Kick-off: electric tool carrier for the field-robotics group

Our research group needs a driverless, battery-electric tool carrier for its own row-crop trials. It has four driven and steered wheels and three hitches: front, middle and rear. We will build five a year.

**Tools**
- The hitches follow ISO 730 category 2: lower balls 56 mm across at 870 mm span, upper pin 25.5 mm, lift range 650 mm. Each lifts 400 kg.
- The middle hitch takes our three-row ridging hoe. It weighs 210 kg, reaches 1.75 m behind the lower balls and cuts furrows 950 mm apart. The wheels run in the outer furrows.

**Driving**
- Pull 4.5 kN at the hoe at 4.5 km/h on level soil, and climb 10° with the hoe lifted.
- Turn on the spot and travel sideways.
- Keep all four wheels on the ground when one meets a 200 mm bump.
- Leave 500 mm of crop clearance over the middle 0.9 m.
- Run 3 hours at an average of 6 kW, on 48 V.

**Size**
- 2,000 kg with the hoe.
- For trailer and shed, without the hoe and with wheels straight: 5.5 m long, 2.5 m wide, 2.6 m high.

**Safety and surroundings**
- It works under supervision. Anyone at any corner can stop it by hand, and the supervisor can stop it from a distance. It halts within 0.6 m on the level.
- It works in mud, dust and rain, and researchers open it often to change electronics.

**Making it**
- Cost matters moderately. This is a research machine, but its drives, hydraulics and electronics should be ordinary catalogue items.
- Our builder is a sheet-metal and welding shop with general machine tools. At five a year no piece can pay for a tool of its own, and two or three people do the assembly.

# The design

## What the field asks of each wheel

At 2,000 kg a wheel carries 4.9 kN. A 400 kg tool on the front hooks, 640 mm ahead of the axle, adds 3.9 × 4,040/3,400/2 = 2.3 kN. I size for 8 kN upward and 4 kN sideways at the ground, to leave room for growth in mass.

Rolling on soft soil costs about a tenth of the weight, 2 kN. With 4.5 kN at the hoe, the wheels must pull 6.5 kN together.

## A frame that passes over the hoe

The hoe sets the wheelbase. From the front axle I need 640 mm to the middle hooks, 1,750 mm for the hoe and 434 mm for the sweep of a steered rear tyre, or 2.8 m. I take 3.4 m, which leaves room to get at the tools and keeps the length under 5.5 m.

| Choice | Taken | Rejected, and why |
|---|---|---|
| Frame | one spine between two towers | ladder frame: a second long rail, and both lie over the hoe |
| Uneven ground | rear axle rocks on a pin | rigid frame: one wheel hangs free over a 200 mm bump; sprung legs: four guides, and tool depth moves with the springs |
| Wheel drive | motor and planetary hub in each leg | central motor: shafts and joints can't follow ±90° of steering |
| Steering | servo and spur gears on the kingpin | cylinder and lever: loses its leverage within 180° of travel |
| Lifting | hydraulic cylinders | electric spindles: don't float with the ground |

The spine is a 180 × 180 × 5 tube with its underside 1,340 mm above ground. Its worst load is rear-wheel pull: 2 × 1,400 N m/0.4 m = 7 kN, acting 1.43 m below its axis, gives 10 kN m. A loaded rear hitch, with the tool's centre 600 mm beyond the balls, adds 5 kN m. At the conduit holes that makes about 110 MPa, in steel that yields at 355.

The front axle, 150 × 150 × 5, is welded into its tower. There it sees 8 kN × 0.75 m + 4 kN × 1 m = 10 kN m, or about 75 MPa. Notches at the conduit holes, the wheels' pull on front axle and kingpins, and weld fatigue aren't in my stress sums yet and must be added before release.

The rear axle rocks ±8°, so one wheel can stand 1,800 × sin 8° = 250 mm above the other. Its 50 mm pin runs in two bronze bushes at 16,000/(2 × 50 × 50) = 3.2 MPa. Bronze thrust washers take the wheels' pull. Its 7 kN × 1 m also tilts the axle: on the bushes alone, 119 mm apart, that would add 24 MPa. The washers' share of it has to be worked out.

## Drive and steering against what they need

**Wheel.** A 3 kW motor gives 14 N m × 60 × 0.93 = 780 N m, so four wheels pull 7.8 kN continuously. At 215°/s the 800 mm tyre runs at 1.5 m/s, or 5.4 km/h.

**Steering.** The tyre stands 100 mm outboard of the kingpin. Turning it at standstill takes about 0.7 × 8,000 × √(0.1² + 0.2²/8) = 690 N m. The servo gives 2.4 N m × 320 × 0.85 = 650 N m continuously and 1,300 N m at its peak, which suits short movements. Turning on the spot needs arctan(1,700/800) = 65°; the range is ±90°.

At that peak the module 3 teeth carry 1,300/0.12 = 10.8 kN. The pinion then loads the gearbox bearings with 11.5 kN, against a rating of 12 kN. That margin is thin: unless the maker confirms it at the pinion, 59 mm from the flange, the drive's peak must come down.

**Kingpin.** The bending moment at the lower bearing is 4 kN × 0.93 m + 8 kN × 0.1 m = 4.5 kN m. In a hollow 80/45 section that is 100 MPa. Two taper roller bearings, seated 155 mm apart, carry it. The 45 mm bore takes the motor leads, so they twist by a quarter turn each way and never wrap round the leg.

## Hitches between steered tyres

Two 50/30 cylinders per hitch pull on a lever of at least 272 mm. At 100 bar and 90 % they give 2 × 12.6 kN × 0.272 × 0.9 = 6 kN m. On the longest arm, 650 mm, that is 9 kN at the hooks, against 3.9 kN of tool.

Rocking by 8° carries the rear wheels sideways by 600 × sin 8° = 84 mm. The rear arms are therefore 80 mm longer and drop 42° instead of 50°, which keeps their crossbar clear of a steered tyre.

## Pieces for a shop without special tools

Nearly everything is laser-cut plate, sawn tube or turned bar. The seats of bearing housings and hubs, and the arm-pin and cylinder-pin holes in towers and headstocks, are finished after welding; the lift arms, link lugs and axle hangers are bored loose and welded on mandrels.

| Pieces | Material | Process and what it asks |
|---|---|---|
| Spine, axle beams | S355 | sawn and drilled tube; sleeves in the axles stop screws from crushing the walls |
| Towers, headstocks, lift arms, most leg plates | S355 | laser-cut, welded |
| Leg web, leg chin, lead guard | S235 | laser-cut and bent |
| Wheel discs | S355, 10 mm | laser-cut; bolt faces left bare |
| Kingpins, gears, pivot pins | 42CrMo4 | turned, hardened, ground; gears hobbed |
| Bearing housings | C45 | turned from hollow bar |
| Pod floors and hoods | S235 | laser-cut, bent, powder coated |
| Control boxes and doors | mostly DC01 | folded with open corner reliefs |
| Lids, cabinet cover and ends | stainless 304 | laser-cut; lids and cover rolled |
| Controller, rail and contactor supports | aluminium 5052 | laser-cut, bent |
| Brake covers | aluminium 5052 | spun over a plain round former, a tool that five a year can't pay for; must become a rolled and welded shell |

Bought: wheels, hubs, motors, servos, bearings, seals, cylinders, catch hooks, top links, batteries, drives, controllers, antennas and the hoe.

## Power, leads and hoses

Two 48 V, 200 Ah batteries stand in a cabinet on the rear half of the spine. One 32 mm hybrid cable per pod and the hitch hoses run inside the spine, away from crop and stones. The pump and valve block hang outside on the spine's flank, so leaking oil drips clear of the batteries.

## Building and servicing

1. Weld the towers, spine and front axle; paint; pin the rear axle in.
2. Slide on the steering-head boxes, screw the pod floors under them, then fit bearings, legs, gears and wheels.
3. Bolt on the headstocks, arms and cylinders.
4. Fit drives, control boxes and hoods.
5. Build the cabinet on the bench and set it on rubber mounts; screw the pump and valve block to the spine.
6. Pull cables and hoses, then prove the stop circuit.

Hinged doors open on the control boxes and cabinet electrics. The front two boxes need the middle hitch lowered by 10° first. The drives lie behind a lid and a service plate with four screws each. The cabinet cover comes off only to hoist a battery.

## The brief, target by target

- **Hitch interface:** met for 56 mm balls at 870 mm and the 25.5 mm upper pin. The hoe's mast is drawn 559 mm high, not the standard's 610 mm: a mast of the true height would strike the spine when lifted, so the spine must rise, as the next point says.
- **Lift range 650 mm:** missed. The hooks travel about 500 mm, from 217 to 720 mm above ground at the front. They also stay below the standard's transport height of 950 mm and above its lowest point of 200 mm. This comes of short arms and cylinders: both must grow until the hooks travel from 200 to 950 mm, and the spine must rise by 280 mm, 230 for the hooks' new height and 50 for the hoe's true mast, which takes up all the 2.6 m of height even if the hoe tilts no further. Its tilt, lifting moment, wheel loads and frame stresses then have to be worked out again.
- **400 kg per hitch:** met by calculation, also with the tool's centre 600 mm beyond the balls of the longest arms: 3.9 × 1.25 = 4.9 of 6 kN m.
- **2,000 kg:** missed. My sum of the pieces is about 2,300 kg, still to be weighed. With 400 kg on the front hooks that is 5.6 + 2.3 = 7.9 kN a wheel, and 5.6 + 2.7 = 8.3 kN if the tool's centre lies 600 mm beyond the balls. The front axle then sees only 78 MPa, but steering at standstill needs 710 N m. Towers, legs and headstocks must go to thinner plate, as far as a stress sum for each allows. They weigh only about 430 kg together, so that won't find 300 kg: can the group work with a heavier carrier?
- **Pull:** met by calculation. At 2,300 kg it takes 4.5 + 2.3 = 6.8 kN of 7.8.
- **10° slope:** met by calculation, 3.9 + 2.3 = 6.2 of 7.8 kN.
- **Speed:** met, 5.4 km/h for 4.5.
- **Turning on the spot and sideways travel:** met, ±90°.
- **200 mm bump:** met, 250 mm with the wheels straight and 1,600 × sin 8° = 220 mm with them turned sideways.
- **Crop clearance:** met without the hoe, 600 mm for 500 under the towers with hitches raised, over 1,020 mm for 900 between the motor covers.
- **Furrows:** met only at the tyre centres, 50 mm inside the furrow centres. The tyres' inner edges run 150 mm inside, beyond the shares' 85 mm: to spare the ridges the track must grow by 100 mm, and the hoe needs shares as wide as the 200 mm tyres.
- **3 hours at 6 kW:** to be tested. 19.2 kWh/6 kW = 3.2 h on nominal charge, with little left for ageing: the batteries must be larger, which adds mass. Steady full pull shortens it.
- **Size:** met. 4.9 of 5.5 m over the hooks, 2.19 of 2.5 m over the side feelers, 2.32 of 2.6 m to the aerial tip.
- **Stopping by hand and from afar:** met, with a button on each corner's control box and a radio stop.
- **Stopping in 0.6 m:** to be tested. With a grip of 0.4 and 60 ms delay, 0.29 + 0.09 = 0.38 m; with tools on the hitches the brakes' torque sets the limit, at about 0.45 m.
- **Mud, dust and rain:** to be tested.
- **Catalogue drives, hydraulics and electronics:** missed in one item, the steering gears, which are our own. In each control box a catalogue CAN module switches brakes, fan and lamps, where a board of our own would have no spare on any shelf. It has relay contacts, because the diodes inside transistor outputs would hold the brakes open for longer. Suppressor diodes in the fuse block's terminals empty the brake coils; the stopping test must show the 60 ms. Stock module 3 gears with hardened teeth, fitted to kingpin and seal by the shop, must replace ours if a sum shows that their teeth bear 10.8 kN; ours need the same sum.
- **Assembly by two or three people:** not shown. A battery alone weighs 82 kg, so the hoisting of each heavy group has to be planned.
- **Cost:** not costed; bought units and shop hours must be priced first.

One more weak spot: the feelers guard only the flanks and reach 125 mm out, less than the stopping distance. The supervisor remains necessary. Outdoor safety scanners must also watch all four sides and stop the robot before it touches anyone; their range has to exceed the stopping distance, and be tested in dust, rain and tall crop.

The model that follows has none of these changes yet. All of them hold up its release.

design.py (build123d, millimetres) builds the pieces and their assembly, and ends with product, the parts list, where each made piece names the folder of its shop programs. Its other words: bodies: what moves as one, the first standing still; joins: how the copies of a body hold; joints: a tree, each at 0 in the pose drawn; stops: copies that meet at the end of a range; loops: pins that close a linkage; couples: gears, screws, belts and cables; rolls: how it runs on the floor; springs: their two ends; cables: drawn only; order: each copy with the way it comes from, and how far; show: about six seconds of the product at work; along: threaded on before the wire is fixed; digs: goes into the ground; carries: the load of its use; yearly: how many are made in a year; spec: the ratings, loads, sizes and flows of such a product; drives: what moves each axis; tools: tool points with their payload. Part 1 of 5:

FILE: design.py
"""Four-wheel-driven, four-wheel-steered electric tool carrier with three hitches and a ridging hoe.

x runs across the robot, y along it (the front is at -y) and z up. Pieces are drawn about the datum of their module:
leg (steering axis at axle height, x outboard), corner (steering axis at the pod's lower edge, x outboard, nose at -y),
tower and hitch (the rocker pin, hooks at -y), cabinet (middle of the tray's underside), implement (middle of the toolbar).
"""

import math
from collections import defaultdict
from functools import cache

from build123d import *


def ring(diameter, count, start=0):
    """Points evenly spaced on a circle."""
    turns = [math.radians(start + 360 * k / count) for k in range(count)]
    return [(diameter / 2 * math.cos(t), diameter / 2 * math.sin(t)) for t in turns]


def grid(xs, ys):
    return [(x, y) for x in xs for y in ys]


def shifted(points, by):
    return [(x + by[0], y + by[1]) for x, y in points]


def both(size):
    return (-size, size)


def grown(edges, by):
    """The four edges of a rectangle, moved outward."""
    return [edge + way * by for edge, way in zip(edges, (-1, 1, -1, 1))]


def toward(start, length, angle):
    """The point that lies at a length and an angle from another."""
    return (start[0] + length * math.cos(math.radians(angle)), start[1] + length * math.sin(math.radians(angle)))


# ---------------------------------------------------------------- main sizes
WHEELBASE, TRACK, KINGPIN_TRACK = 3400, 1800, 1600
TYRE_R, TYRE_W, LUGS = 400, 200, 18  # chevron tread
POD_Z, ROCKER_Z = 900, 1000
SCRUB = (TRACK - KINGPIN_TRACK) / 2
STEER_RANGE, ROCKER_RANGE, LIFT_DOWN, LIFT_UP, LINK_RANGE = 90, 8, 50, 7, 121
REAR_REACH, REAR_LIFT_DOWN = 80, 42  # longer arms reach as low and keep the rear bar clear of a steered tyre on the rocking axle

# ---------------------------------------------------------------- screws (ISO metric coarse)
PITCH = {3: 0.5, 4: 0.7, 6: 1, 8: 1.25, 10: 1.5, 12: 1.75, 14: 2, 16: 2, 20: 2.5}
CLEAR = {3: 3.4, 4: 4.5, 6: 6.6, 8: 9, 10: 11, 12: 13.5, 14: 15.5}
CAP_HEAD = {3: (5.5, 2.5), 4: (7, 3), 6: (10, 5), 8: (13, 6), 10: (16, 8), 12: (18, 10)}  # head, key
BUTTON_HEAD = {4: (7.6, 2.2, 2.5), 6: (10.5, 3.3, 4), 8: (14, 4.4, 5), 10: (17.5, 5.5, 6)}  # head, height, key
HEX_HEAD = {10: (16, 6.4), 12: (18, 7.5)}  # across flats, height
FLANGE_HEAD = {12: (16, 11.5, 26.6, 1.8), 14: (18, 12.8, 30.5, 2.1)}  # DIN 6921: across flats, height, flange, its edge
LOCK_NUT = {6: (10, 5.2, 7), 8: (13, 6.8, 9.2), 10: (16, 8.4, 11.4), 12: (18, 10.8, 14.4), 20: (30, 18, 24)}  # across flats, hexagon, height
PANEL_HOLE, PANEL_THREAD, PANEL_NECK = 22.5, 22, 16  # IEC 60947-5-1 panel devices, M22 x 1.5
GLAND_HOLE, GLAND_THREAD = 40.5, 40  # M40 x 1.5
PORT_THREAD, PORT_PITCH, PORT_DEPTH = 16.66, 25.4 / 19, 14  # G3/8
CLINCH = {4: (5.4, 7.9, 2), 6: (8.7, 11, 4)}  # shank, body, height
CLINCH_HOLE, CABLE_WAY, LEAD_HOLE = CLINCH[6][0], 50, 20  # for M6 clinch nuts, and for large and small grommets
PANEL_WASHER_T = 1.6

# ---------------------------------------------------------------- wheel and its drive, along the axle from the steering axis
RIM_R, RIM_HALF = 229, 70  # 5.5 x 18 rim
HUB_FACE, HUB_PILOT, HUB_SEAT = 165, 94, 150
DISC_D, DISC_T = 380, 10
RIM_BOLTS, WHEEL_BOLTS = ring(330, 6), ring(140, 5, 90)  # five M14 on a 140 circle
SPINDLE_SCREWS, MOTOR_SCREWS = ring(185, 8, 22.5), ring(250, 4, 45)
MOTOR_FLANGE_T, MOTOR_TAIL, MOTOR_D, TERMINAL_TOP = 20, -150, 206, 135
COVER_D, COVER_T, COVER_L, COVER_R, COVER_SCREW_IN = 190, 2, 140, 6, 10
COVER_SCREW_ANGLES, COVER_RIM = (0, 120, 240), COVER_L - 1
COVER_LEAD_Z = MOTOR_TAIL - 45
HUB_RATIO, MOTOR_PILOT_L, SPLINE_L = 60, 9, 34  # motor and hub are centred in the one bore of the drive plate
O_RING, O_RING_GROOVE = (152, 3), (4, 2.4)  # ISO 3601, in the motor's flange

# ---------------------------------------------------------------- leg
LEG_HALF, LEG_T, CHEEK_T, CHIN_T = 150, 8, 15, 10
HEAD_TOP, HEAD_T, HEAD_LOW, HEAD_IN, HEAD_OUT = 485, 20, 420, -143, 122
UPRIGHT_OUT, KNEE_Z, FOOT_IN, CHEEK_END = -72, 235, -60, -25
DRIVE_PLATE_X, DRIVE_PLATE_T, DRIVE_PLATE_TOP, CHIN_Z, CHIN_CUT, CHIN_R = 5, 20, 135, -150, 80, 12
DRIVE_PLATE_OUT = DRIVE_PLATE_X + DRIVE_PLATE_T
WEB_CRANK_Z, WEB_END_Z = 160, 114
WEB_WINDOW_Z, WEB_WINDOW_D, MOTOR_LEAD_D, MOTOR_LEADS = 438, 36, 9, grid(both(6.5), both(6.5))
GUARD_X, GUARD_HALF, GUARD_FOOT, GUARD_T, GUARD_SCREWS = (-69, 20), 76, 102, 2, grid([-25], both(90))
KINGPIN_PILOT, KINGPIN_SCREWS = 70, ring(124, 8, 22.5)

# ---------------------------------------------------------------- steering head, above the pod's lower edge
FLOOR_Z, FLOOR_T = 6, 4
FLOOR_TOP = FLOOR_Z + FLOOR_T
CORNER_T, CORNER_R, CORNER_NOSE_R, CORNER_IN, CORNER_TAPER = 15, 128, 120, -350, -235
BEAM, BEAM_WALL, BEAM_L = 150, 5, 1400
BEAM_LOW = FLOOR_TOP + CORNER_T
BEAM_TOP = BEAM_LOW + BEAM
SHIM_T, CORNER_WALL, CORNER_INSIDE, CORNER_END = 2, 5, BEAM / 2 + 1, 80
CORNER_CEILING = BEAM_TOP + SHIM_T
CORNER_TOP = CORNER_CEILING + CORNER_T
BEAM_SCREWS, SLEEVE_D, SLEEVE_WALL, SLEEVE_HOLE = grid((-310, -150), both(50)), 22, 4, 22.25
FLOOR_SCREWS = [*grid([-230], both(100)), *grid([-40], both(105))]
BEARING_BORE, BEARING_D, BEARING_W = 80, 125, 29  # 32016 X
SEAL_BORE, SEAL_W = 100, 12
LOWER_BEARING_Z, UPPER_BEARING_Z = 20, 175
SPACER_D, SPACER_WALL, SPACER_L = 88.9, 4, UPPER_BEARING_Z - LOWER_BEARING_Z - BEARING_W
HOUSING_D, HOUSING_FLANGE, HOUSING_WAIST, HOUSING_SCREWS = 150, 200, 113, ring(176, 6, 30)
CONE_TOP = UPPER_BEARING_Z + BEARING_W
HOUSING_TOP = CONE_TOP + 1 + SEAL_W
KINGPIN_FOOT = HEAD_TOP + TYRE_R - POD_Z
KINGPIN_FLANGE, KINGPIN_FLANGE_T, KINGPIN_BORE, KINGPIN_TOP, KINGPIN_PILOT_L = 150, 16, 45, 340, 10
GEAR_BORE, NUT_THREAD, ENCODER_BORE = 75, 70, 60  # M70 x 2
MODULE, GEAR_TEETH, PINION_TEETH, BACKLASH, GEARBOX_RATIO = 3, 80, 20, 0.12, 80
GEAR_Z, GEAR_W, GEAR_HUB, GEAR_HOLE_D, GEAR_HOLES = 220, 38, SEAL_BORE, 50, ring(156, 6, 30)
GEAR_TOP = GEAR_Z + GEAR_W
GEAR_KEY, GEAR_KEY_Z, GEAR_KEYWAY, KEYSEAT_DEPTH, KEY_ANGLES = (20, 12, 50), 231, 42.4, 7.5, (0, 180)  # DIN 6885 A
PINION_X = -MODULE * (GEAR_TEETH + PINION_TEETH) / 2
PINION_Z, PINION_W, PINION_BORE, PINION_KEY, PINION_KEYWAY = 216, 46, 25, 8, 15.8
PILLAR_D, PILLAR_L, PILLAR_SEAT, PILLAR_SEAT_DEPTH = 32, 100, 32.05, 3
PILLARS = [*grid([-215], both(70)), *grid([-140], both(106))]
MOTOR_PLATE_Z, MOTOR_PLATE_T = CORNER_TOP + PILLAR_L - 2 * PILLAR_SEAT_DEPTH, 12
MOTOR_PLATE_TOP = MOTOR_PLATE_Z + MOTOR_PLATE_T
GEAR_CASE_T, GEAR_CASE_BACK, GEAR_CASE_GAP, CASE_TAPE = 2, -197, 2, (6, 3)
TOP_SEAL, GEAR_NIPPLE_AT = (ENCODER_BORE, 75, 8), (-85, 55)
GEARBOX_PILOT, GEARBOX_SCREWS, GEARBOX_L, SERVO_L = 80, ring(100, 4, 45), 125, 150
ENCODER_SCREWS, ENCODER_SET_Z, TETHER_H, TETHER_T = grid([0], both(64)), 30.5, 6, 0.5
ENCODER_Z = MOTOR_PLATE_TOP + TETHER_H
FLAT_X, FLAT_Z = ENCODER_BORE / 2 - 1, ENCODER_Z + ENCODER_SET_Z - 5.5  # for the encoder's set screw
STOP_R, STOP_ANGLE, STOP_SPACER = 100, 103, 7  # the heads of three M12 screws are the end stops
END_STOPS = [toward((0, 0), STOP_R, angle) for angle in both(STOP_ANGLE)]

# ---------------------------------------------------------------- pod
POD_IN, POD_OUT, POD_NOSE, POD_BACK, HOOD_TOP, HOOD_T, NOSE_R = -365, 170, -398, 130, 588, 2, 150
CREASE_Z, CREASE_ANGLE = 340, 8
LID_T, LID_LOW, VENT_TOP = 2, 385, 425
RECESS_DEPTH, RECESS_Z = 28, (140, 168, 222, 238)
SLOTS, SLOT_PITCH, SLOT_W, SLOT_L, SLOT_ANGLE, SLOT_FIRST, SLOT_ROWS = 7, 63, 14, 130, 49, 92, (71, 312)
VENT_HOLES = grid((-117, -78, -39), [195])
LID_NOSE_SCREWS, LID_TOP_SCREWS = grid((-333, 145), [403]), grid((-300, 145), [108])
RAIL_W, RAIL_H, RAIL_SCREWS = 45, 50, grid((-230, 70), [553])
FLANGE_TOP, HOOD_SCREW_Z, INNER_SCREWS = 45, 30, (-372, -150)
SERVICE_T, SERVICE_Y, SERVICE_H = 1.5, (-392, 8), 392
SERVICE_LOW, SERVICE_HIGH = (grid((-372, -12), [z]) for z in (HOOD_SCREW_Z, 372))
LAMP_Z, HOOD_LAMP_Y, BOX_LAMP_Y = 468, -280, 270
ANTENNA_AT, ANTENNA_D, POST_D, POST_L, DOUBLER_D, DOUBLER_T = (60, -210), 195, 22, 92, 72, 3
COAX_HOLE, COAX_HOLE_D, RADIO_AT, DOME_AT = (15, -210), 11, (-160, -130), (-40, -90)
FAN_AT, FAN_H, FAN_SCREWS = (-95, -311), 25, grid(both(52.5), both(52.5))  # 120 mm fan
PANEL_AT, PANEL_W, PANEL_H, PANEL_T, PANEL_FOOT = (-95, -250), 240, 330, 8, 100
PANEL_SCREWS = grid(both(105), [85])
SINK, SINK_BASE, SINK_Z, SINK_SCREWS = (150, 270, 70), 6, 185, grid(both(66), both(95))
TRACTION_Z, TRACTION_SCREWS, SERVO_DRIVE_Z, SERVO_DRIVE_SCREWS = 130, grid(both(96), both(66)), 270, grid(both(80), [0])

# ---------------------------------------------------------------- control box
BOX_W, BOX_H, BOX_FRONT, BOX_T, BOX_FLOOR_T, BOX_FRAME_T = 500, 600, 332, 2, 2, 3
GASKET_T, GASKET_GAP, GASKET_W, DOOR_RIM = 3, 2, 10, 18  # foam, squeezed by a third
BOX_IN, BOX_TOP = POD_OUT - BOX_W, BOX_H - BOX_T
DOOR_Y = BOX_FRONT + BOX_FRAME_T + GASKET_GAP
BOX_OPENING = (-295, 115, FLOOR_TOP + 25, BOX_TOP - 25)
DOOR_LOCKS, HINGE_ZS, LOCK_PLATE, DOOR_SWING = grid([95], (104, 471)), (166, 434), (45, 62, 5), 90
LOCK_SLOT, LOCK_SCREWS, LOCK_GRIP, LOCK_SWING = (15, 58), grid([-15], both(22)), BOX_T + GASKET_GAP + BOX_FRAME_T, 90
HINGE_RISE, HINGE_AXIS, HINGE_T, HINGE_GAP, HINGE_SCREWS = 5, 11, 4, 2, grid([-27], both(18))  # the door's leaf and the pin stand this high over the wall
HINGE_Y = DOOR_Y + BOX_T - DOOR_RIM - HINGE_GAP
DISPLAY_AT, DISPLAY, DISPLAY_CUT, DISPLAY_SCREWS = (-92, 396), (165, 132), (130, 100), grid(both(74), both(58))
CONTROLS = grid([-234], (465, 398, 331))
STOP_AT, GLAND_AT, SOCKET_AT, FEELER_AT, HANDLE_AT = (60, 235), (235, 230), (190, 535), (170, 70), (-125, 220)
REAR_SOCKET_AT = (190, 400)  # lower, so that a plug passes under the isolator when the axle rocks
FEELER_SCREWS, FEELER_HEAD_AT = grid([0], both(30)), [(0, -15)]
BOX_SCREWS, FUSE_AT, FUSE_SCREWS = grid([120], (170, 280)), (-200, 235), grid(both(80), [0])
POWER_HOLE, SIGNAL_HOLE = (-250, 350), (100, 420)
DOOR_LOOP = ((308, 105), (266, 105), (266, 205), (224, 205))  # y and z of the slack that the display door's leads need to open
NODE_PLUGS = {"supply": (-24, -30), "encoder": (-36, 30), "fan": (25, 30), "lamps": (40, 30)}
NODE_AT, NODE, NODE_FOOT, NODE_HOLES, STANDOFF_L = (-20, 300), (120, 80, 30), 3, grid(both(55), both(35)), 10

# ---------------------------------------------------------------- tower, spine and rocker
TOWER_X, TOWER_Y, TOWER_TOP, TOWER_SIDE_T, TOWER_END_T, TOWER_END_LOW, TOWER_LOW = 150, 225, 535, 8, 12, -240, -400
TOWER_INSIDE, TOWER_SIDE_Y, TOWER_TOP_T = TOWER_X - TOWER_SIDE_T, TOWER_Y - TOWER_END_T, 5
TUBE_PLAY = 1.5  # of a laser-cut window round a square tube
SPINE, SPINE_WALL, SPINE_Z = 180, 5, 430
SPINE_L = WHEELBASE + 2 * TOWER_Y
ROCKER_D, BUSH_D, BUSH_L, BOSS_D, BOSS_L = 50, 55, 50, 70, 169
AXLE_DOUBLER, AXLE_DOUBLER_T, WELD_CHAMFER, THRUST_D, THRUST_T = (240, 124), 6, 4, 124, 4
HANGER_Y, HANGER_T, HANGER_HALF, HANGER_BORE, AXLE_WINDOW = BEAM / 2 + AXLE_DOUBLER_T + THRUST_T + 0.25, 12, 100, ROCKER_D + 0.2, 97
HANGER_TIE_W, HANGER_TIE_T = 180, 6
GREASE_WAY, GREASE_WAY_L, GREASE_CROSS, GREASE_CROSS_Z, NIPPLE_TAP_L = 8.5, 92, 5, -75, 12  # in the rocker pin
EAR_X, EAR_ZS, EAR_R = 215, (-120, 35), 25
HEADSTOCK_SCREWS = grid(both(122), range(-190, 291, 120)) + grid(both(EAR_X), EAR_ZS)
PIN_D, PIN_THREAD, PIN_THREAD_L, PIN_HEAD, PIN_WASHER_T = 25, 20, 31, 10, 4

# ---------------------------------------------------------------- hitch; hooks, their span and the pins are ISO 730 category 2
HEADSTOCK_X, HEADSTOCK_T, HEADSTOCK_LOW, HEADSTOCK_TOP, CAP_DEPTH = 186, 10, -235, 335, 65
HEADSTOCK_Y, HEADSTOCK_IN = -TOWER_Y - HEADSTOCK_T, HEADSTOCK_X - HEADSTOCK_T
ARM_PIVOT, CYLINDER_TOP, ROD_PIN, BAR_AT, HOOK_AT = (-70, -340), (-375, 240), (-415, -290), (-550, -335), (-640, -350)
CYLINDER_X, CYLINDER_EYE, CYLINDER_BORE, CYLINDER_D, ROD_D, BARREL_L = 130, 90, 50, 60, 30, 425
CYLINDER_L = math.dist(CYLINDER_TOP, ROD_PIN)
CYLINDER_LUG_X = 2 * CYLINDER_X - HEADSTOCK_IN
ARM_T, ARM_BUSH_D, CLEVIS_W, CLEVIS_L = 20, 28, 44, 62
BAR, BAR_WALL, BAR_L, BAR_SLOT, FORK_W = 60, 5, 1040, 60.5, 14
ARM_JIG_HOLES = grid((-150, -370), [ARM_PIVOT[1]])  # they hold the arm on the mill
BRACE_Y, BRACE_Z, BRACE_T, BRACE_RIB = (-500, -150), -355, 5, 30
HOOK_X, HOOK_T, HOOK_PLATE, HOOK_PLATE_T, HOOK_SCREWS = 435, 40, (100, 110), 12, grid(both(36), both(38))
BALL_D, BALL_W, BALL_BORE, IMPLEMENT_PIN_D = 56, 45, 28.4, 28
HOOK_TOP, LATCH_PIVOT, LATCH_L, LATCH_T, LATCH_TIP, LATCH_SWING = 92, (38, 80), 60, 12, (241, 252), 22
LINK_PIVOT, LINK_L, LINK_D, LINK_BORE, LINK_GAP, LINK_PARKED, LINK_WORKING = (-285, 120), 430, 32, 25.7, 52, 45, -12
LINK_SCREW_D, LINK_PIN_D, LINK_PIN_L, LINCH_Z, LINCH_HEAD, LINK_LUG_HOLE = 24, 25.5, 95, -80, 12, 25.75
LINK_REST = toward(toward(LINK_PIVOT, 55, 180 + LINK_PARKED), (LINK_SCREW_D + LINK_PIN_D) / 2, 270 + LINK_PARKED)  # the mast's pin is parked here, and carries the link
PORT_OUT, FITTING_RISE, FITTING_L, FITTING_SLANT, HOSE_D, HOSE_BEND = 45, 22, 60, 35, 12, 75

# ---------------------------------------------------------------- cabinet
CABINET_AT, CABINET_X, CABINET_Y, CABINET_H, CABINET_R = (0, 1125, 1565), 265, 695, 588, 55
TRAY_T, TRAY_H, SKIN_T, SKIN_LOW, END_FRAME_T, EDGING, CABLE_HOOK_T = 4, 165, 2, 135, 6, 14, 10
TAPE_T, TAPE_GAP = 4, 3  # foam under the ends of the cover, squeezed by a quarter
SKIN_SCREWS = grid((-660, 0, 660), [150])
END_SCREWS = grid(both(225), (190, 548))
LUG_SCREWS = grid([-240], (20, 90))
BEARER, BEARER_T, BEARER_YS, MOUNT_X, MOUNT_H = (320, 70), 15, (-565, 295), 130, 30
BATTERY, BATTERY_AT, BATTERY_SCREWS = (222, 600, 440), grid(both(118), [-340]), grid(both(70), both(318))
CONTACTOR_AT, CONTACTOR_H, CONTACTOR_SCREWS, GLAND_L = (0, 95), 220, grid(both(95), both(45)), 40
STAND_X, STAND_Y, STAND_H, STAND_FOOT, STAND_T, STAND_SCREWS = 115, 75, 130, 150, 3, grid(both(136), both(45))
HATCH, HATCH_LAP, HATCH_GAP, HATCH_GASKET_T, HATCH_ZS = (20, 540, 200, 510), 20, HINGE_RISE - SKIN_T, 4, (265, 445)  # on the far side
HATCH_LOCKS, HATCH_HINGES = grid([HATCH[0] + BOX_OPENING[1] - DOOR_LOCKS[0][0]], HATCH_ZS), grid([HATCH[1] + HATCH_LAP + HINGE_GAP], HATCH_ZS)
RACK_AT, RACK_L, RACK_H, RACK_T, RACK_SCREWS, DIN_ZS, DIN_L, DIN_SCREW = (-225, 420), 500, 480, 6, grid([35], (-200, 200)), (200, 390), 480, 230
CONDUIT_D, CONDUIT_HOLE, CONDUIT_BEND, CONDUITS = 32, 40, 100, grid(both(45), both(35))  # under the contactor box
SENSOR_HOLE, PUMP_LEADS_AT = (0, 0), (170, 215)
CASE_AT, CASE_HOLE, CASE, CASE_POCKET, CASE_SCREWS = (-490, 365), (-490, 495), (400, 350, 135), 5, grid(both(150), both(120))
WHIP_AT, CHARGE_AT, ISOLATOR_AT, CABLE_HOOK_YS = (-65, -650), (40, 80), (355, 105), (215, 680)
TERMINAL_D, CHARGE_SCREWS, ISOLATOR_SCREWS = 40, grid(both(50), both(32)), grid(both(31), [0])

# ---------------------------------------------------------------- oil supply on the far flank of the spine, and the ways through the spine
PUMP_Y, VALVE_Y, PAD, PAD_T, PAD_SCREWS, UNIT_FOOT = 1020, 600, (160, 100), 12, grid(both(68), both(35)), 10
MANIFOLD, MOTOR_END, SUPPLY_PORTS, WORK_PORT_ZS = (120, 110, 160), 265, grid([20], both(25)), (73, 113)
HOSE_WAYS, MIDDLE_HOSE_Y = {"front": (240, 37), "rear": (320, 0), "middle": (400, -37)}, -1050  # where each pair enters the spine, and where the middle one leaves it
HOSE_X, HOSE_LANE, CONDUIT_X, LOW_LANE, SENSOR_LANE, SENSOR_Y = 13, HOSE_WAYS["front"][1], CONDUITS[-1][0], -63, 62, -410
BULKHEAD_Y, BULKHEAD_T = -120, 10

# grommets: the hole, the wall, and each bore with its place; they are slit to each bore, and go on after the hose ends and lugs have passed
POWER_BORES, COAX_BORES = [(10, -9, 0), (10, 9, 0), (8, 0, -13)], [(5, -6, 14), (5, 6, 14)]
PUMP_BORES = [(13, -8, 7), (13, 8, 7), (7, -8, -10), (9, 8, -10)]
GROMMETS = {"Spine conduit grommet": (CONDUIT_HOLE, SPINE_WALL, [(CONDUIT_D + 1, 0, 0)]), "Spine lead grommet": (LEAD_HOLE, SPINE_WALL, [(13, 0, 0)]),
            "Spine hose grommet": (CABLE_WAY, SPINE_WALL, [(HOSE_D + 0.5, x, 0) for x in both(HOSE_X)]), "Tray pump grommet": (CABLE_WAY, TRAY_T, PUMP_BORES),
            "Tray conduit grommet": (CONDUIT_HOLE, TRAY_T, [(CONDUIT_D + 1, 0, 0)]), "Tray lead grommet": (LEAD_HOLE, TRAY_T, [(13, 0, 0)]),
            "Leg grommet": (WEB_WINDOW_D, LEG_T, [(MOTOR_LEAD_D, *at) for at in MOTOR_LEADS]), "Brake grommet": (LEAD_HOLE, COVER_T, [(MOTOR_LEAD_D, 0, 0)]),
            "Rack grommet": (CABLE_WAY, RACK_T, [(42, 0, 0)]), "Lid grommet": (COAX_HOLE_D, LID_T, [(5, 0, 0)]),
            "Cover grommet": (LEAD_HOLE, SKIN_T, [(6, 3.5, 0), (4, -4.5, 0)]), "Signal seal": (CABLE_WAY, BOX_T, [(5, *at) for at in ring(26, 4)]),
            "Front power seal": (CABLE_WAY, BOX_T, POWER_BORES + COAX_BORES), "Rear power seal": (CABLE_WAY, BOX_T, POWER_BORES)}

# ---------------------------------------------------------------- implement
TOOLBAR_AT, TOOLBAR, TOOLBAR_L = (0, -720, 970), 100, 2000
ROW_XS, DISC_X, DISC_YS, STEM_X, STEM_D, STEM_OFFSET, HILLER_D, HILLER_ANGLE = (-950, 0, 950), 650, (100, 520), 615, 30, 25, 320, 15
ROW_PIVOTS, ROW_LINK_L, ROW_LINK_ANGLE, ROW_FLOAT = grid([85], (-50, 75)), 130, -20, 40  # the links hang on their lower stop
SPRING_X, SPRING_PEGS, SPRING_EYE_L, BEAM_BOLTS = -74, ((185, -115), (410, 246)), 35, grid([0], (570, 820, 1070))
DISC_SETS = {1: ((-590, HILLER_ANGLE), (-620, HILLER_ANGLE)), -1: ((-590, HILLER_ANGLE), (-370, 0))}  # height and angle; one disc is set up out of work
DEPTH_WHEEL, DEPTH_WHEEL_D, DEPTH_WHEEL_W = (20, -530), 360, 100
MAST_PIN = toward(LINK_PIVOT, LINK_L, 180 + LINK_WORKING)


# ================================================================ features used by many pieces
def holes(d, points):
    """Round holes in the open sketch."""
    with Locations(*points):
        Circle(d / 2, mode=Mode.SUBTRACT)


def panel(x0, x1, y0, y1, radius=0, mode=Mode.ADD):
    """A rectangle between its edges, in the open sketch."""
    with Locations(((x0 + x1) / 2, (y0 + y1) / 2)):
        if radius:
            RectangleRounded(abs(x1 - x0), abs(y1 - y0), radius, mode=mode)
        else:
            Rectangle(abs(x1 - x0), abs(y1 - y0), mode=mode)


def shape(*corners):
    """A face through corners (x, y) or (x, y, radius)."""
    points = [c[:2] for c in corners]
    if sum(a[0] * b[1] - b[0] * a[1] for a, b in zip(points, points[1:] + points[:1])) < 0:
        points.reverse()
    with BuildSketch(mode=Mode.PRIVATE) as face:
        Polygon(*points, align=None)
        for corner in corners:
            if len(corner) > 2:
                fillet(face.vertices().sort_by_distance((*corner[:2], 0))[0], corner[2])
    return face.sketch


def bent(path, thickness, radius):
    """The section of a bent sheet, from the corners of its middle line and its inside radius."""
    points = [Vector(*p) for p in path]
    lefts = [Vector(a.Y - b.Y, b.X - a.X).normalized() for a, b in zip(points, points[1:])]
    skins = []
    for side in (1, -1):
        skin = []
        for point, before, after in zip(points, lefts[:1] + lefts, lefts + lefts[-1:]):
            corner = point + (before + after) * (side * thickness / 2 / (1 + before.dot(after)))
            turn = before.cross(after).Z * side
            skin.append((corner.X, corner.Y) if abs(turn) < 1e-9 else (corner.X, corner.Y, radius + thickness * (turn < 0)))
        skins.append(skin)
    return shape(*skins[0], *skins[1][::-1])


def chamfered(profile):
    """A turned profile of corners (r, z) or (r, z, chamfer), with its chamfers worked in."""
    points = []
    for before, corner, after in zip(profile[-1:] + profile, profile, profile[1:] + profile[:1]):
        if len(corner) == 2:
            points.append(corner)
            continue
        for other in (before, after):
            share = corner[2] / math.dist(corner[:2], other[:2])
            points.append((corner[0] + (other[0] - corner[0]) * share, corner[1] + (other[1] - corner[1]) * share))
    return points


def turn(profile, mode=Mode.ADD):
    """Revolves a profile about z into the open part."""
    revolve(Plane.XZ * shape(*chamfered(profile)), Axis.Z, mode=mode)


def block(x0, x1, y0, y1, z0, z1, radius=0, mode=Mode.ADD):
    """A box between its faces, with round upright edges, in the open part."""
    with BuildSketch(Plane.XY.offset(min(z0, z1)), mode=Mode.PRIVATE) as foot:
        panel(x0, x1, y0, y1, radius)
    extrude(foot.sketch, abs(z1 - z0), dir=(0, 0, 1), mode=mode)


def rod(d, start, end, points=((0, 0),), on=Plane.XY, mode=Mode.ADD):
    """Cylinders square to a plane, between two heights above it, in the open part."""
    with Locations(*[on.location * Pos(x, y, (start + end) / 2) for x, y in points]):
        Cylinder(d / 2, abs(end - start), mode=mode)


def bore(d, start, end, points=((0, 0),), on=Plane.XY):
    rod(d, start, end, points, on, Mode.SUBTRACT)


def lead_in_bore(d, start, end, lead):
    """A bore along z with a chamfer at each mouth."""
    turn([(0, start), (d / 2 + lead, start), (d / 2, start + lead), (d / 2, end - lead), (d / 2 + lead, end), (0, end)], Mode.SUBTRACT)


def slab(face, on, start, end, mode=Mode.ADD):
    """Extrudes a face between two heights above a plane, in the open part."""
    extrude(on.offset(min(start, end)) * face, abs(end - start), dir=on.z_dir, mode=mode)


def rounded(width, height, radius):
    return shape(*[(x * width / 2, y * height / 2, radius) for x, y in ((1, 1), (-1, 1), (-1, -1), (1, -1))])


def hexagon(across_flats):
    return shape(*ring(across_flats / math.cos(math.radians(30)), 6))


def hat(half, foot, low, high, thickness):
    """The section of a hat, from the middle lines of its feet, walls and crown."""
    return bent([(-foot, low), (-half, low), (-half, high), (half, high), (half, low), (foot, low)], thickness, thickness)


def both_sides(half):
    """The corners of an outline that is symmetric about x, from those of one side."""
    return [*half, *[(c[0], -c[1], *c[2:]) for c in half[::-1]]]


def handed(part, hand):
    """The piece as drawn for a pod at +x, or its mirror image."""
    if hand > 0:
        return part
    with BuildPart() as other:
        add(part)
        mirror(about=Plane.YZ, mode=Mode.REPLACE)
    return other.part


def spur_teeth(teeth):
    """The outline of an involute spur gear of 20 degrees, with a tooth on +x."""
    pitch, pressure = MODULE * teeth / 2, math.radians(20)
    base, tip, root = pitch * math.cos(pressure), pitch + MODULE, pitch - 1.25 * MODULE
    involute = lambda r: math.tan(math.acos(base / r)) - math.acos(base / r)
    half = lambda r: math.degrees((math.pi * MODULE / 2 - BACKLASH) / (2 * pitch) + involute(pitch) - involute(max(r, base)))
    foot = max(base, root)
    radii = (foot, (foot + tip) / 2, tip)
    spot = lambda r, side, middle=0: toward((0, 0), r, middle + side * half(r))
    with BuildLine(mode=Mode.PRIVATE) as tooth:
        for side in (-1, 1):
            ThreePointArc(*[spot(r, side) for r in radii])
            if foot > root:
                Line(spot(root, side), spot(foot, side))
        Line(spot(tip, -1), spot(tip, 1))
        Line(spot(root, 1), spot(root, -1, 360 / teeth))
    return Face(Wire([edge.rotate(Axis.Z, 360 * k / teeth) for k in range(teeth) for edge in tooth.edges()]))


# ================================================================ wheel and drive
@cache
def make_tyre():
    half = TYRE_W / 2
    outside = [(RIM_R, RIM_HALF), (246, RIM_HALF), (268, 93, 40), (312, half + 2, 90), (367, 89, 30), (378, 30, 150)]
    inside = [(358, 30), (348, 78, 20), (312, 87), (275, 80), (250, 56), (RIM_R, 56)]
    with BuildPart() as crown:
        Sphere(TYRE_R)
        turn([(0, -half), (346, -half), (346, -84), (366, -50), (366, 50), (346, 84), (346, half), (0, half)], Mode.SUBTRACT)
    lugs = []
    for side in (1, -1):
        bar = shape(*[(x, side * z) for x, z in ((-72, -8), (-48, -14), (22, 52), (50, half - 7), (20, half - 7), (-6, 58))])
        with BuildPart() as lug:
            slab(bar, Plane.XZ, -320, -TYRE_R - 5)
            add(crown.part, mode=Mode.INTERSECT)
        lugs.append(lug.part)
    flipped = lambda corners: [(c[0], -c[1], *c[2:]) for c in corners[::-1]]
    with BuildPart() as tyre:
        revolve(Plane.XZ * shape(*outside, *flipped(outside), *flipped(inside), *inside), Axis.Z)
        add([Rot(0, 0, 360 * (k + side / 2 + 0.2) / LUGS) * lug for side, lug in enumerate(lugs) for k in range(LUGS)])
    return tyre.part


@cache
def make_rim():
    outside = [(209, 32), (RIM_R, 46), (RIM_R, RIM_HALF), (246, RIM_HALF), (249, 82)]
    inside = [(245, 83), (242, 74), (225, 74), (225, 48), (205, 34)]
    half = outside + inside
    lug_face = HUB_FACE - SCRUB
    with BuildPart() as rim:
        turn(half + [(r, -z) for r, z in half[::-1]])
        with BuildSketch(Plane.XY.offset(lug_face)):
            with PolarLocations(0, len(RIM_BOLTS)):
                add(shape((145, -22, 10), (226, -45), (226, 45), (145, 22, 10)))
            Circle(227, mode=Mode.INTERSECT)
            holes(12, RIM_BOLTS)
        extrude(amount=-14)
        rod(8, 40, 80, [toward((0, 0), 213, 30)])  # valve
    return rim.part


@cache
def make_wheel_disc():
    with BuildPart() as disc:
        with BuildSketch():
            Circle(DISC_D / 2)
            holes(HUB_PILOT + 0.4, [(0, 0)])
            holes(CLEAR[14], WHEEL_BOLTS)
            holes(CLEAR[12], RIM_BOLTS)
        extrude(amount=DISC_T)
    return disc.part


HUB_START = DRIVE_PLATE_X + MOTOR_PILOT_L + 1


@cache
def make_hub_spindle():
    """Fixed part of the planetary hub, with the output stage's three planets"""
    seat, out = HUB_SEAT / 2 - 0.03, DRIVE_PLATE_OUT
    with BuildPart() as spindle:
        turn([(15.05, HUB_START), (seat, HUB_START, 1), (seat, out), (107, out), (107, out + 16, 1), (55, out + 16), (55, 100), (15.05, 100)])
        rod(50, 100, 122, ring(102, 3))
        bore(12, out, out + 16, SPINDLE_SCREWS)
    return spindle.part


@cache
def make_hub_case():
    """Turning part of the hub: main bearing, ring gear and wheel flange."""
    start = DRIVE_PLATE_OUT + 16.5
    with BuildPart() as case:
        turn([(55.05, start), (95, start, 2), (95, HUB_FACE, 2), (HUB_PILOT / 2, HUB_FACE), (HUB_PILOT / 2, HUB_FACE + 14, 2), (0, HUB_FACE + 14),
              (0, 140.2), (77, 140.2), (77, 99.8), (55.05, 99.8)])
        bore(14, HUB_FACE - 23, HUB_FACE, WHEEL_BOLTS)
    return case.part


@cache
def make_hub_sun():
    """Input shaft with its spline socket and sun wheel"""
    with BuildPart() as sun:
        turn([(0, HUB_START), (15, HUB_START, 1), (15, 100.2), (24, 100.2), (24, 140), (0, 140)])
        slab(hexagon(19.05), Plane.XY, HUB_START, HUB_START + SPLINE_L + 2, Mode.SUBTRACT)  # spline
    return sun.part


@cache
def make_wheel_motor_stator():
    flange, spigot, pilot = DRIVE_PLATE_X - MOTOR_FLANGE_T, COVER_D - 2 * COVER_T - 0.6, HUB_SEAT / 2 - 0.03
    with BuildPart() as stator:
        rod(MOTOR_D, MOTOR_TAIL, flange)
        with BuildSketch(Plane.XY.offset(MOTOR_TAIL + 10)):
            with PolarLocations(MOTOR_D / 2, 36, 5):
                Rectangle(16, 8)
        extrude(amount=60, mode=Mode.SUBTRACT)
        with BuildSketch(Plane.XY.offset(flange)):
            Circle(110)
            with PolarLocations(115, 4, 45):
                RectangleRounded(48, 30, 12)
            holes(CLEAR[10], MOTOR_SCREWS)
        extrude(amount=MOTOR_FLANGE_T)
        block(-50, 50, 90, TERMINAL_TOP, -130, -50, 6)
        rod(spigot, MOTOR_TAIL - 20, MOTOR_TAIL)
        turn([(0, DRIVE_PLATE_X), (pilot, DRIVE_PLATE_X), (pilot, DRIVE_PLATE_X + MOTOR_PILOT_L, 1), (0, DRIVE_PLATE_X + MOTOR_PILOT_L)])
        for inside, width, depth in ((O_RING[0] / 2, *O_RING_GROOVE), (82.5, 21.5, 14)):  # for the O-ring, and over the heads of the hub's screws
            turn([(inside, DRIVE_PLATE_X), (inside + width, DRIVE_PLATE_X), (inside + width, DRIVE_PLATE_X - depth), (inside, DRIVE_PLATE_X - depth)], Mode.SUBTRACT)
        bore(120, MOTOR_TAIL, flange - 10)
        bore(25.1, MOTOR_TAIL - 20, HUB_START)
        for angle in COVER_SCREW_ANGLES:
            bore(6, spigot / 2 - 14, spigot / 2, [(0, MOTOR_TAIL - COVER_SCREW_IN)], Plane.YZ.rotated((0, 0, angle)))
    return stator.part


@cache
def make_wheel_motor_rotor():
    """Cage rotor, shaft and brake disc"""
    with BuildPart() as rotor:
        rod(25, MOTOR_TAIL - 110, HUB_START)
        rod(119, MOTOR_TAIL + 0.2, DRIVE_PLATE_X - MOTOR_FLANGE_T - 10.2)
        rod(116, MOTOR_TAIL - 30, MOTOR_TAIL - 20.3)
        slab(hexagon(19), Plane.XY, HUB_START, HUB_START + SPLINE_L)  # spline
    return rotor.part


@cache
def make_wheel_brake():
    """Magnet body, springs and armature of the brake"""
    with BuildPart() as brake:
        turn([(60, MOTOR_TAIL - 20), (75, MOTOR_TAIL - 20), (75, MOTOR_TAIL - 80, 2), (14, MOTOR_TAIL - 80), (14, MOTOR_TAIL - 30.3), (60, MOTOR_TAIL - 30.3)])
    return brake.part


@cache
def make_wheel_encoder():
    with BuildPart() as encoder:
        turn([(12.6, MOTOR_TAIL - 80), (32, MOTOR_TAIL - 80), (32, MOTOR_TAIL - 116, 2), (0, MOTOR_TAIL - 116), (0, MOTOR_TAIL - 111), (12.6, MOTOR_TAIL - 111)])
    return encoder.part


@cache
def make_brake_cover():
    middle = COVER_T / 2
    with BuildPart() as cover:
        revolve(Plane.XZ * bent([(0, middle), (COVER_D / 2 - middle, middle), (COVER_D / 2 - middle, COVER_RIM)], COVER_T, COVER_R), Axis.Z)
        for angle in COVER_SCREW_ANGLES:
            bore(CLEAR[6], COVER_D / 2 - 10, COVER_D / 2 + 1, [(0, COVER_L - COVER_SCREW_IN)], Plane.YZ.rotated((0, 0, angle)))
        bore(LEAD_HOLE, -COVER_D, 0, [(0, COVER_LEAD_Z - MOTOR_TAIL + COVER_L)], Plane.YZ)
    return cover.part


@cache
def make_o_ring():
    inside, cord = O_RING
    with BuildPart() as seal:
        Torus((inside + cord) / 2, cord / 2)
    return seal.part


# ================================================================ leg
@cache
def make_leg_head():
    with BuildPart() as head:
        with BuildSketch():
            panel(HEAD_IN, HEAD_OUT, -LEG_HALF, LEG_HALF)
            holes(KINGPIN_PILOT, [(0, 0)])
            holes(CLEAR[12], KINGPIN_SCREWS)
            holes(6, GUARD_SCREWS)
        extrude(amount=HEAD_T)
    return head.part


@cache
def make_leg_cheek():
    with BuildPart() as cheek:
        with BuildSketch():
            add(shape((HEAD_IN, HEAD_TOP), (HEAD_OUT, HEAD_TOP), (HEAD_OUT, HEAD_LOW, 5), (UPRIGHT_OUT, HEAD_LOW, 8), (UPRIGHT_OUT, KNEE_Z + 2, 12),
                      (DRIVE_PLATE_X, WEB_CRANK_Z + 2), (DRIVE_PLATE_OUT, DRIVE_PLATE_TOP), (DRIVE_PLATE_OUT, CHEEK_END), (FOOT_IN, CHEEK_END),
                      (FOOT_IN, 100, 20), (HEAD_IN, 190, 10)))
        extrude(amount=CHEEK_T)
    return cheek.part


@cache
def make_leg_web():
    upright, lap = UPRIGHT_OUT - LEG_T / 2, DRIVE_PLATE_X - LEG_T / 2
    with BuildPart() as web:
        slab(bent([(upright, HEAD_TOP - HEAD_T), (upright, KNEE_Z), (lap, WEB_CRANK_Z), (lap, WEB_END_Z)], LEG_T, 10), Plane.XZ, -LEG_HALF, LEG_HALF)
        bore(WEB_WINDOW_D, upright - LEG_T, upright + LEG_T, [(0, WEB_WINDOW_Z)], Plane.YZ)
    return web.part


def chin_line(out, top):
    """Corners round the foot of the drive plate, this far outside it."""
    side, low, shift = LEG_HALF + out, CHIN_Z - out, out * math.tan(math.radians(22.5))
    half = [(side, top), (side, CHIN_Z + CHIN_CUT - shift), (LEG_HALF - CHIN_CUT + shift, low)]
    return half + [(-x, y) for x, y in half[::-1]]


@cache
def make_drive_plate():
    first, *bends, last = chin_line(0, DRIVE_PLATE_TOP)
    with BuildPart() as plate:
        with BuildSketch():
            add(shape(first, *[(*corner, CHIN_R) for corner in bends], last))
            holes(HUB_SEAT, [(0, 0)])
            holes(CLEAR[12], SPINDLE_SCREWS)
            holes(10, MOTOR_SCREWS)
        extrude(amount=DRIVE_PLATE_T)
    return plate.part


@cache
def make_leg_chin():
    with BuildPart() as chin:
        slab(bent(chin_line(CHIN_T / 2, CHEEK_END), CHIN_T, CHIN_R), Plane.YZ, FOOT_IN, DRIVE_PLATE_OUT)
    return chin.part


@cache
def make_inner_skirt():
    with BuildPart() as skirt:
        with BuildSketch():
            panel(-LEG_HALF, LEG_HALF, 0, HEAD_TOP - HEAD_T - HEAD_LOW)
        extrude(amount=LEG_T)
    return skirt.part


@cache
def make_outer_skirt():
    with BuildPart() as skirt:
        with BuildSketch():
            panel(-LEG_HALF, LEG_HALF, 0, HEAD_TOP - HEAD_T - HEAD_LOW)
            holes(700, [(0, -325)])  # arch over the tyre
        extrude(amount=LEG_T)
    return skirt.part


@cache
def make_lead_guard():
    """Keeps the tyre's mud and stones off the motor leads under the kingpin"""
    underside = HEAD_TOP - HEAD_T
    with BuildPart() as guard:
        slab(hat(GUARD_HALF, GUARD_FOOT, underside - GUARD_T / 2, HEAD_LOW + GUARD_T / 2, GUARD_T), Plane.YZ, *GUARD_X)
        bore(CLEAR[6], underside - GUARD_T, underside, GUARD_SCREWS)
    return guard.part


# ================================================================ steering head
CONE_SEAT, SLIDING_SEAT, GEAR_SEAT = BEARING_BORE / 2 + 0.012, BEARING_BORE / 2 - 0.015, GEAR_BORE / 2 - 0.025  # m6, g6 and f6
PILOT_SEAT, ENCODER_SEAT, CUP_SEAT = KINGPIN_PILOT / 2 - 0.03, ENCODER_BORE / 2 - 0.02, BEARING_D / 2 - 0.015  # f7, g7 and N7
KINGPIN_PROFILE = [
    (KINGPIN_BORE / 2, KINGPIN_FOOT - KINGPIN_PILOT_L, 2), (PILOT_SEAT, KINGPIN_FOOT - KINGPIN_PILOT_L, 1), (PILOT_SEAT, KINGPIN_FOOT),
    (KINGPIN_FLANGE / 2, KINGPIN_FOOT, 1), (KINGPIN_FLANGE / 2, KINGPIN_FOOT + KINGPIN_FLANGE_T, 1), (SEAL_BORE / 2, KINGPIN_FOOT + KINGPIN_FLANGE_T),
    (SEAL_BORE / 2, LOWER_BEARING_Z, 1), (CONE_SEAT, LOWER_BEARING_Z), (CONE_SEAT, LOWER_BEARING_Z + BEARING_W), (SLIDING_SEAT, LOWER_BEARING_Z + BEARING_W + 1),
    (SLIDING_SEAT, CONE_TOP - 2, 1), (GEAR_SEAT, CONE_TOP - 2), (GEAR_SEAT, GEAR_TOP - 1, 0.5), (NUT_THREAD / 2 - 1.5, GEAR_TOP - 1), (NUT_THREAD / 2 - 1.5, GEAR_TOP + 3.15),
    (NUT_THREAD / 2, GEAR_TOP + 3.15), (NUT_THREAD / 2, GEAR_TOP + 22, 1.5), (ENCODER_SEAT, GEAR_TOP + 22), (ENCODER_SEAT, KINGPIN_TOP, 1),
    (KINGPIN_BORE / 2, KINGPIN_TOP, 2)]
HOUSING_PROFILE = [
    (CUP_SEAT, FLOOR_Z, 1), (HOUSING_D / 2 - 0.04, FLOOR_Z, 1), (HOUSING_D / 2 - 0.04, CORNER_TOP), (HOUSING_FLANGE / 2, CORNER_TOP, 1),
    (HOUSING_FLANGE / 2, CONE_TOP, 1), (HOUSING_D / 2, CONE_TOP), (HOUSING_D / 2, HOUSING_TOP, 1), (CUP_SEAT, HOUSING_TOP, 1), (CUP_SEAT, UPPER_BEARING_Z),
    (HOUSING_WAIST / 2, UPPER_BEARING_Z), (HOUSING_WAIST / 2, LOWER_BEARING_Z + BEARING_W), (CUP_SEAT, LOWER_BEARING_Z + BEARING_W)]
GEAR_TIP, PINION_TIP, HUB_END = MODULE * (GEAR_TEETH + 2) / 2, MODULE * (PINION_TEETH + 2) / 2, CONE_TOP - GEAR_Z
PILLAR_PROFILE = [(CLEAR[12] / 2, 0), (PILLAR_D / 2, 0, 0.5), (PILLAR_D / 2, PILLAR_L, 0.5), (CLEAR[12] / 2, PILLAR_L)]


@cache
def make_kingpin():
    width, _, length = GEAR_KEY
    with BuildPart() as kingpin:
        turn(KINGPIN_PROFILE)
        bore(12, KINGPIN_FOOT, KINGPIN_FOOT + KINGPIN_FLANGE_T, KINGPIN_SCREWS)
        for angle in KEY_ANGLES:
            with BuildSketch(Plane.YZ.rotated((0, 0, angle)).offset(GEAR_BORE / 2 - KEYSEAT_DEPTH)):
                with Locations((0, GEAR_KEY_Z)):
                    SlotOverall(length, width, rotation=90)
            extrude(amount=KEYSEAT_DEPTH + 1, mode=Mode.SUBTRACT)
        block(FLAT_X, ENCODER_BORE, *both(ENCODER_BORE), FLAT_Z, KINGPIN_TOP, mode=Mode.SUBTRACT)
    return kingpin.part


@cache
def make_kingpin_plug(grips):
    """Pressed into a mouth of the kingpin: the lower one grips the leads and shuts the bore, the upper one lets them twist clear of the steel."""
    r = KINGPIN_BORE / 2 + 0.2
    with BuildPart() as plug:
        turn([(0, 2), (r + 4, 2, 1), (r + 4, 0), (r, 0), (r, -14, 1), (0, -14)])
        if grips:
            bore(MOTOR_LEAD_D, -14, 2, MOTOR_LEADS)
        else:
            lead_in_bore(34, -14, 2, 2)
    return plug.part


@cache
def make_bearing_spacer():
    """Ground to suit its pair of bearings: it sets their preload, so that the nut can clamp cones and gear tight."""
    with BuildPart() as spacer:
        rod(SPACER_D, 0, SPACER_L)
        bore(SPACER_D - 2 * SPACER_WALL, 0, SPACER_L)
    return spacer.part


@cache
def make_bearing_housing():
    with BuildPart() as housing:
        turn(HOUSING_PROFILE)
        bore(CLEAR[10], CORNER_TOP, CONE_TOP, HOUSING_SCREWS)
    return housing.part


@cache
def make_bearing_cone():
    """Inner ring and rollers; the small end stands on z = 0."""
    with BuildPart() as cone:
        turn([(BEARING_BORE / 2, 0, 1), (52.95, 0), (58.95, 22), (54, BEARING_W), (BEARING_BORE / 2, BEARING_W, 1)])
    return cone.part


@cache
def make_bearing_cup():
    with BuildPart() as cup:
        turn([(53, 0), (BEARING_D / 2, 0, 1), (BEARING_D / 2, 22), (59, 22)])
    return cup.part


@cache
def make_lip_seal(shaft=SEAL_BORE, outside=BEARING_D, width=SEAL_W):
    lip, case, wall = shaft / 2, outside / 2, width / 4
    with BuildPart() as seal:
        turn([(lip, 0), (case, 0, 0.5), (case, width, 0.5), (case - wall, width), (case - wall, wall), (lip + wall, wall), (lip + wall, 3 * wall), (lip, 3 * wall)])
    return seal.part


@cache
def make_steering_wheel():
    with BuildPart() as gear:
        slab(spur_teeth(GEAR_TEETH), Plane.XY, 0, GEAR_W)
        turn([(0, HUB_END), (GEAR_HUB / 2, HUB_END, 2), (GEAR_HUB / 2, 0), (0, 0)])  # the upper seal runs on the hub
        lead_in_bore(GEAR_BORE, HUB_END, GEAR_W, 1)
        block(*both(GEAR_KEYWAY), *both(GEAR_KEY[0] / 2), HUB_END, GEAR_W, mode=Mode.SUBTRACT)
        bore(GEAR_HOLE_D, 0, GEAR_W, GEAR_HOLES)
        bore(12, 0, GEAR_W, [(STOP_R, 0)])
    return gear.part


@cache
def make_steering_pinion():
    with BuildPart() as pinion:
        slab(spur_teeth(PINION_TEETH), Plane.XY, 0, PINION_W)
        lead_in_bore(PINION_BORE, 0, PINION_W, 0.5)
        block(0, PINION_KEYWAY, *both(PINION_KEY / 2), 0, PINION_W, mode=Mode.SUBTRACT)
    return pinion.part


@cache
def make_gear_key():
    width, height, length = GEAR_KEY
    with BuildPart() as key:
        with BuildSketch():
            SlotOverall(length, width, rotation=90)
        extrude(amount=height)
    return key.part


@cache
def make_kingpin_nut():
    with BuildPart() as nut:
        turn([(NUT_THREAD / 2, 0), (46, 0, 2), (46, 18, 1), (NUT_THREAD / 2, 18)])
        with BuildSketch():
            with PolarLocations(46, 4):
                Rectangle(7, 8)
        extrude(amount=18, mode=Mode.SUBTRACT)
    return nut.part


CORNER_NOSE = (CORNER_R, CORNER_R, CORNER_NOSE_R)
LOWER_HOUSING_SEAT = HOUSING_D + 0.05


def corner_outline():
    return shape(*both_sides([(CORNER_IN, CORNER_INSIDE + 15, 10), (CORNER_TAPER, CORNER_R, 40), CORNER_NOSE]))

@cache
def make_lower_corner_plate():
    with BuildPart() as plate:
        with BuildSketch():
            add(corner_outline())
            holes(LOWER_HOUSING_SEAT, [(0, 0)])
            holes(12, BEAM_SCREWS)
            holes(8, FLOOR_SCREWS)
        extrude(amount=CORNER_T)
    return plate.part


@cache
def make_upper_corner_plate():
    with BuildPart() as plate:
        with BuildSketch():
            add(corner_outline())
            holes(HOUSING_D, [(0, 0)])
            holes(CLEAR[12], BEAM_SCREWS)
            holes(10, HOUSING_SCREWS)
            holes(12, PILLARS)
        extrude(amount=CORNER_T)
        bore(PILLAR_SEAT, CORNER_T - PILLAR_SEAT_DEPTH, CORNER_T, PILLARS)
    return plate.part


@cache
def make_corner_side():
    """With the two corner plates and the end, it makes a box that takes the leg's moments into the beam by its shape."""
    with BuildPart() as side:
        with BuildSketch():
            panel(CORNER_IN + 10, CORNER_END + CORNER_WALL, BEAM_LOW, CORNER_CEILING)
        extrude(amount=CORNER_WALL)
    return side.part


@cache
def make_corner_end():
    with BuildPart() as end:
        with BuildSketch():
            panel(*both(CORNER_INSIDE), BEAM_LOW, CORNER_CEILING)
        extrude(amount=CORNER_WALL)
    return end.part


@cache
def make_corner_shim():
    """Its thickness is picked to suit the tube."""
    with BuildPart() as shim:
        with BuildSketch():
            panel(CORNER_IN, (BEAM_L - KINGPIN_TRACK) / 2, *both(BEAM / 2 - 2 * BEAM_WALL), 5)
            holes(CLEAR[12], BEAM_SCREWS)
        extrude(amount=SHIM_T)
    return shim.part


@cache
def make_pillar():
    with BuildPart() as pillar:
        turn(PILLAR_PROFILE)
    return pillar.part


@cache
def make_motor_plate():
    """The pillars sit in counterbores at both ends, and so fix the gears' centre distance."""
    with BuildPart() as plate:
        with BuildSketch():
            add(shape(*both_sides([(-238, 88, 15), (-155, CORNER_R, 30), CORNER_NOSE])))
            holes(GEARBOX_PILOT, [(PINION_X, 0)])
            holes(TOP_SEAL[1], [(0, 0)])
            holes(CLEAR[12], PILLARS)
            holes(CLEAR[10], shifted(GEARBOX_SCREWS, (PINION_X, 0)))
            holes(12, END_STOPS)
            holes(10, [GEAR_NIPPLE_AT])
            holes(6, ENCODER_SCREWS)
        extrude(amount=MOTOR_PLATE_T)
        bore(PILLAR_SEAT, 0, PILLAR_SEAT_DEPTH, PILLARS)
    return plate.part


def gear_band(width):
    """A band of this width round both gears, just inside the edge of the plates."""
    with BuildSketch(mode=Mode.PRIVATE) as band:
        add(shape(*both_sides([(GEAR_CASE_BACK, 62, 26), (-40, CORNER_R, CORNER_NOSE_R), CORNER_NOSE])))
        add(offset(band.sketch, -width, mode=Mode.PRIVATE), mode=Mode.SUBTRACT)
    return band.sketch


@cache
def make_gear_case():
    """Hangs under the motor plate and shuts the gears in with their grease."""
    height = MOTOR_PLATE_Z - CORNER_TOP - GEAR_CASE_GAP
    with BuildPart() as case:
        extrude(gear_band(GEAR_CASE_T), height, dir=(0, 0, 1))
        block(GEAR_CASE_BACK, PINION_X, *both(0.1), 0, height, mode=Mode.SUBTRACT)  # the seam, which is welded shut
    return case.part


@cache
def make_case_tape():
    """Under the gear case, drawn at its free thickness."""
    with BuildPart() as tape:
        extrude(gear_band(CASE_TAPE[0]), CASE_TAPE[1], dir=(0, 0, 1))
    return tape.part


@cache
def make_steering_gearbox():
    with BuildPart() as case:
        turn([(17.55, -4), (GEARBOX_PILOT / 2 - 0.02, -4, 0.5), (GEARBOX_PILOT / 2 - 0.02, 0), (57.5, 0, 1), (57.5, GEARBOX_L, 3), (10, GEARBOX_L),
              (10, 90), (44, 90), (44, 30), (17.55, 30)])
        bore(10, 0, 18, GEARBOX_SCREWS)
    return case.part


@cache
def make_gearbox_output():
    """Planet carrier and keyed shaft."""
    shoulder, end = PINION_Z + PINION_W - MOTOR_PLATE_TOP, PINION_Z + 1 - MOTOR_PLATE_TOP
    with BuildPart() as output:
        turn([(0, end), (PINION_BORE / 2 - 0.005, end, 0.5), (PINION_BORE / 2 - 0.005, shoulder), (17.5, shoulder), (17.5, 30.2), (43, 30.2), (43, 55), (0, 55)])
        rod(30, 55, 89.8, ring(48, 3))
        block(0, PINION_KEYWAY - 0.3, *both(PINION_KEY / 2 - 0.01), end + 2, shoulder - 2)
        bore(10, end, end + 24)
    return output.part


@cache
def make_servo_stator():
    with BuildPart() as stator:
        block(-40, 40, -40, 40, GEARBOX_L, GEARBOX_L + SERVO_L, 10)
        block(-20, 20, -58, -40, GEARBOX_L + 90, GEARBOX_L + 140, 3)  # power and feedback plugs
        bore(46, GEARBOX_L + 12, GEARBOX_L + 100)
        bore(16.1, GEARBOX_L, GEARBOX_L + 135)
    return stator.part


@cache
def make_servo_rotor():
    with BuildPart() as rotor:
        rod(16, 56, GEARBOX_L + 134)
        rod(45, GEARBOX_L + 12.2, GEARBOX_L + 99.8)
    return rotor.part


@cache
def make_pinion_washer():
    with BuildPart() as washer:
        turn([(5.5, 0), (17, 0), (17, 3), (5.5, 3)])
    return washer.part


@cache
def make_steering_encoder():
    """Rides on the kingpin by its own bearings."""
    with BuildPart() as case:
        rod(100, 0, 26)
        bore(ENCODER_BORE + 10.1, 0, 26)
    return case.part


@cache
def make_encoder_tether():
    """Spring steel: it keeps the encoder from turning and yields to any run-out."""
    with BuildPart() as tether:
        slab(hat(54, 74, TETHER_T / 2 - TETHER_H, -TETHER_T / 2, TETHER_T), Plane.YZ, *both(50))
        slab(shape(*both_sides([(-50, 15), (-12, 50), (-12, 74), (12, 74), (12, 50), (50, 15)])), Plane.XY, -TETHER_H, 0, Mode.INTERSECT)
        bore(ENCODER_BORE + 14, -TETHER_H, 0)
        bore(CLEAR[6], -TETHER_H, 0, ENCODER_SCREWS)
    return tether.part


@cache
def make_encoder_ring():
    with BuildPart() as hub:
        turn([(ENCODER_BORE / 2, 0, 0.5), (ENCODER_BORE / 2 + 5, 0), (ENCODER_BORE / 2 + 5, 26.5), (39, 26.5), (39, 35), (ENCODER_BORE / 2, 35)])
        bore(4, 0, 40, [(0, ENCODER_SET_Z)], Plane.YZ)
    return hub.part
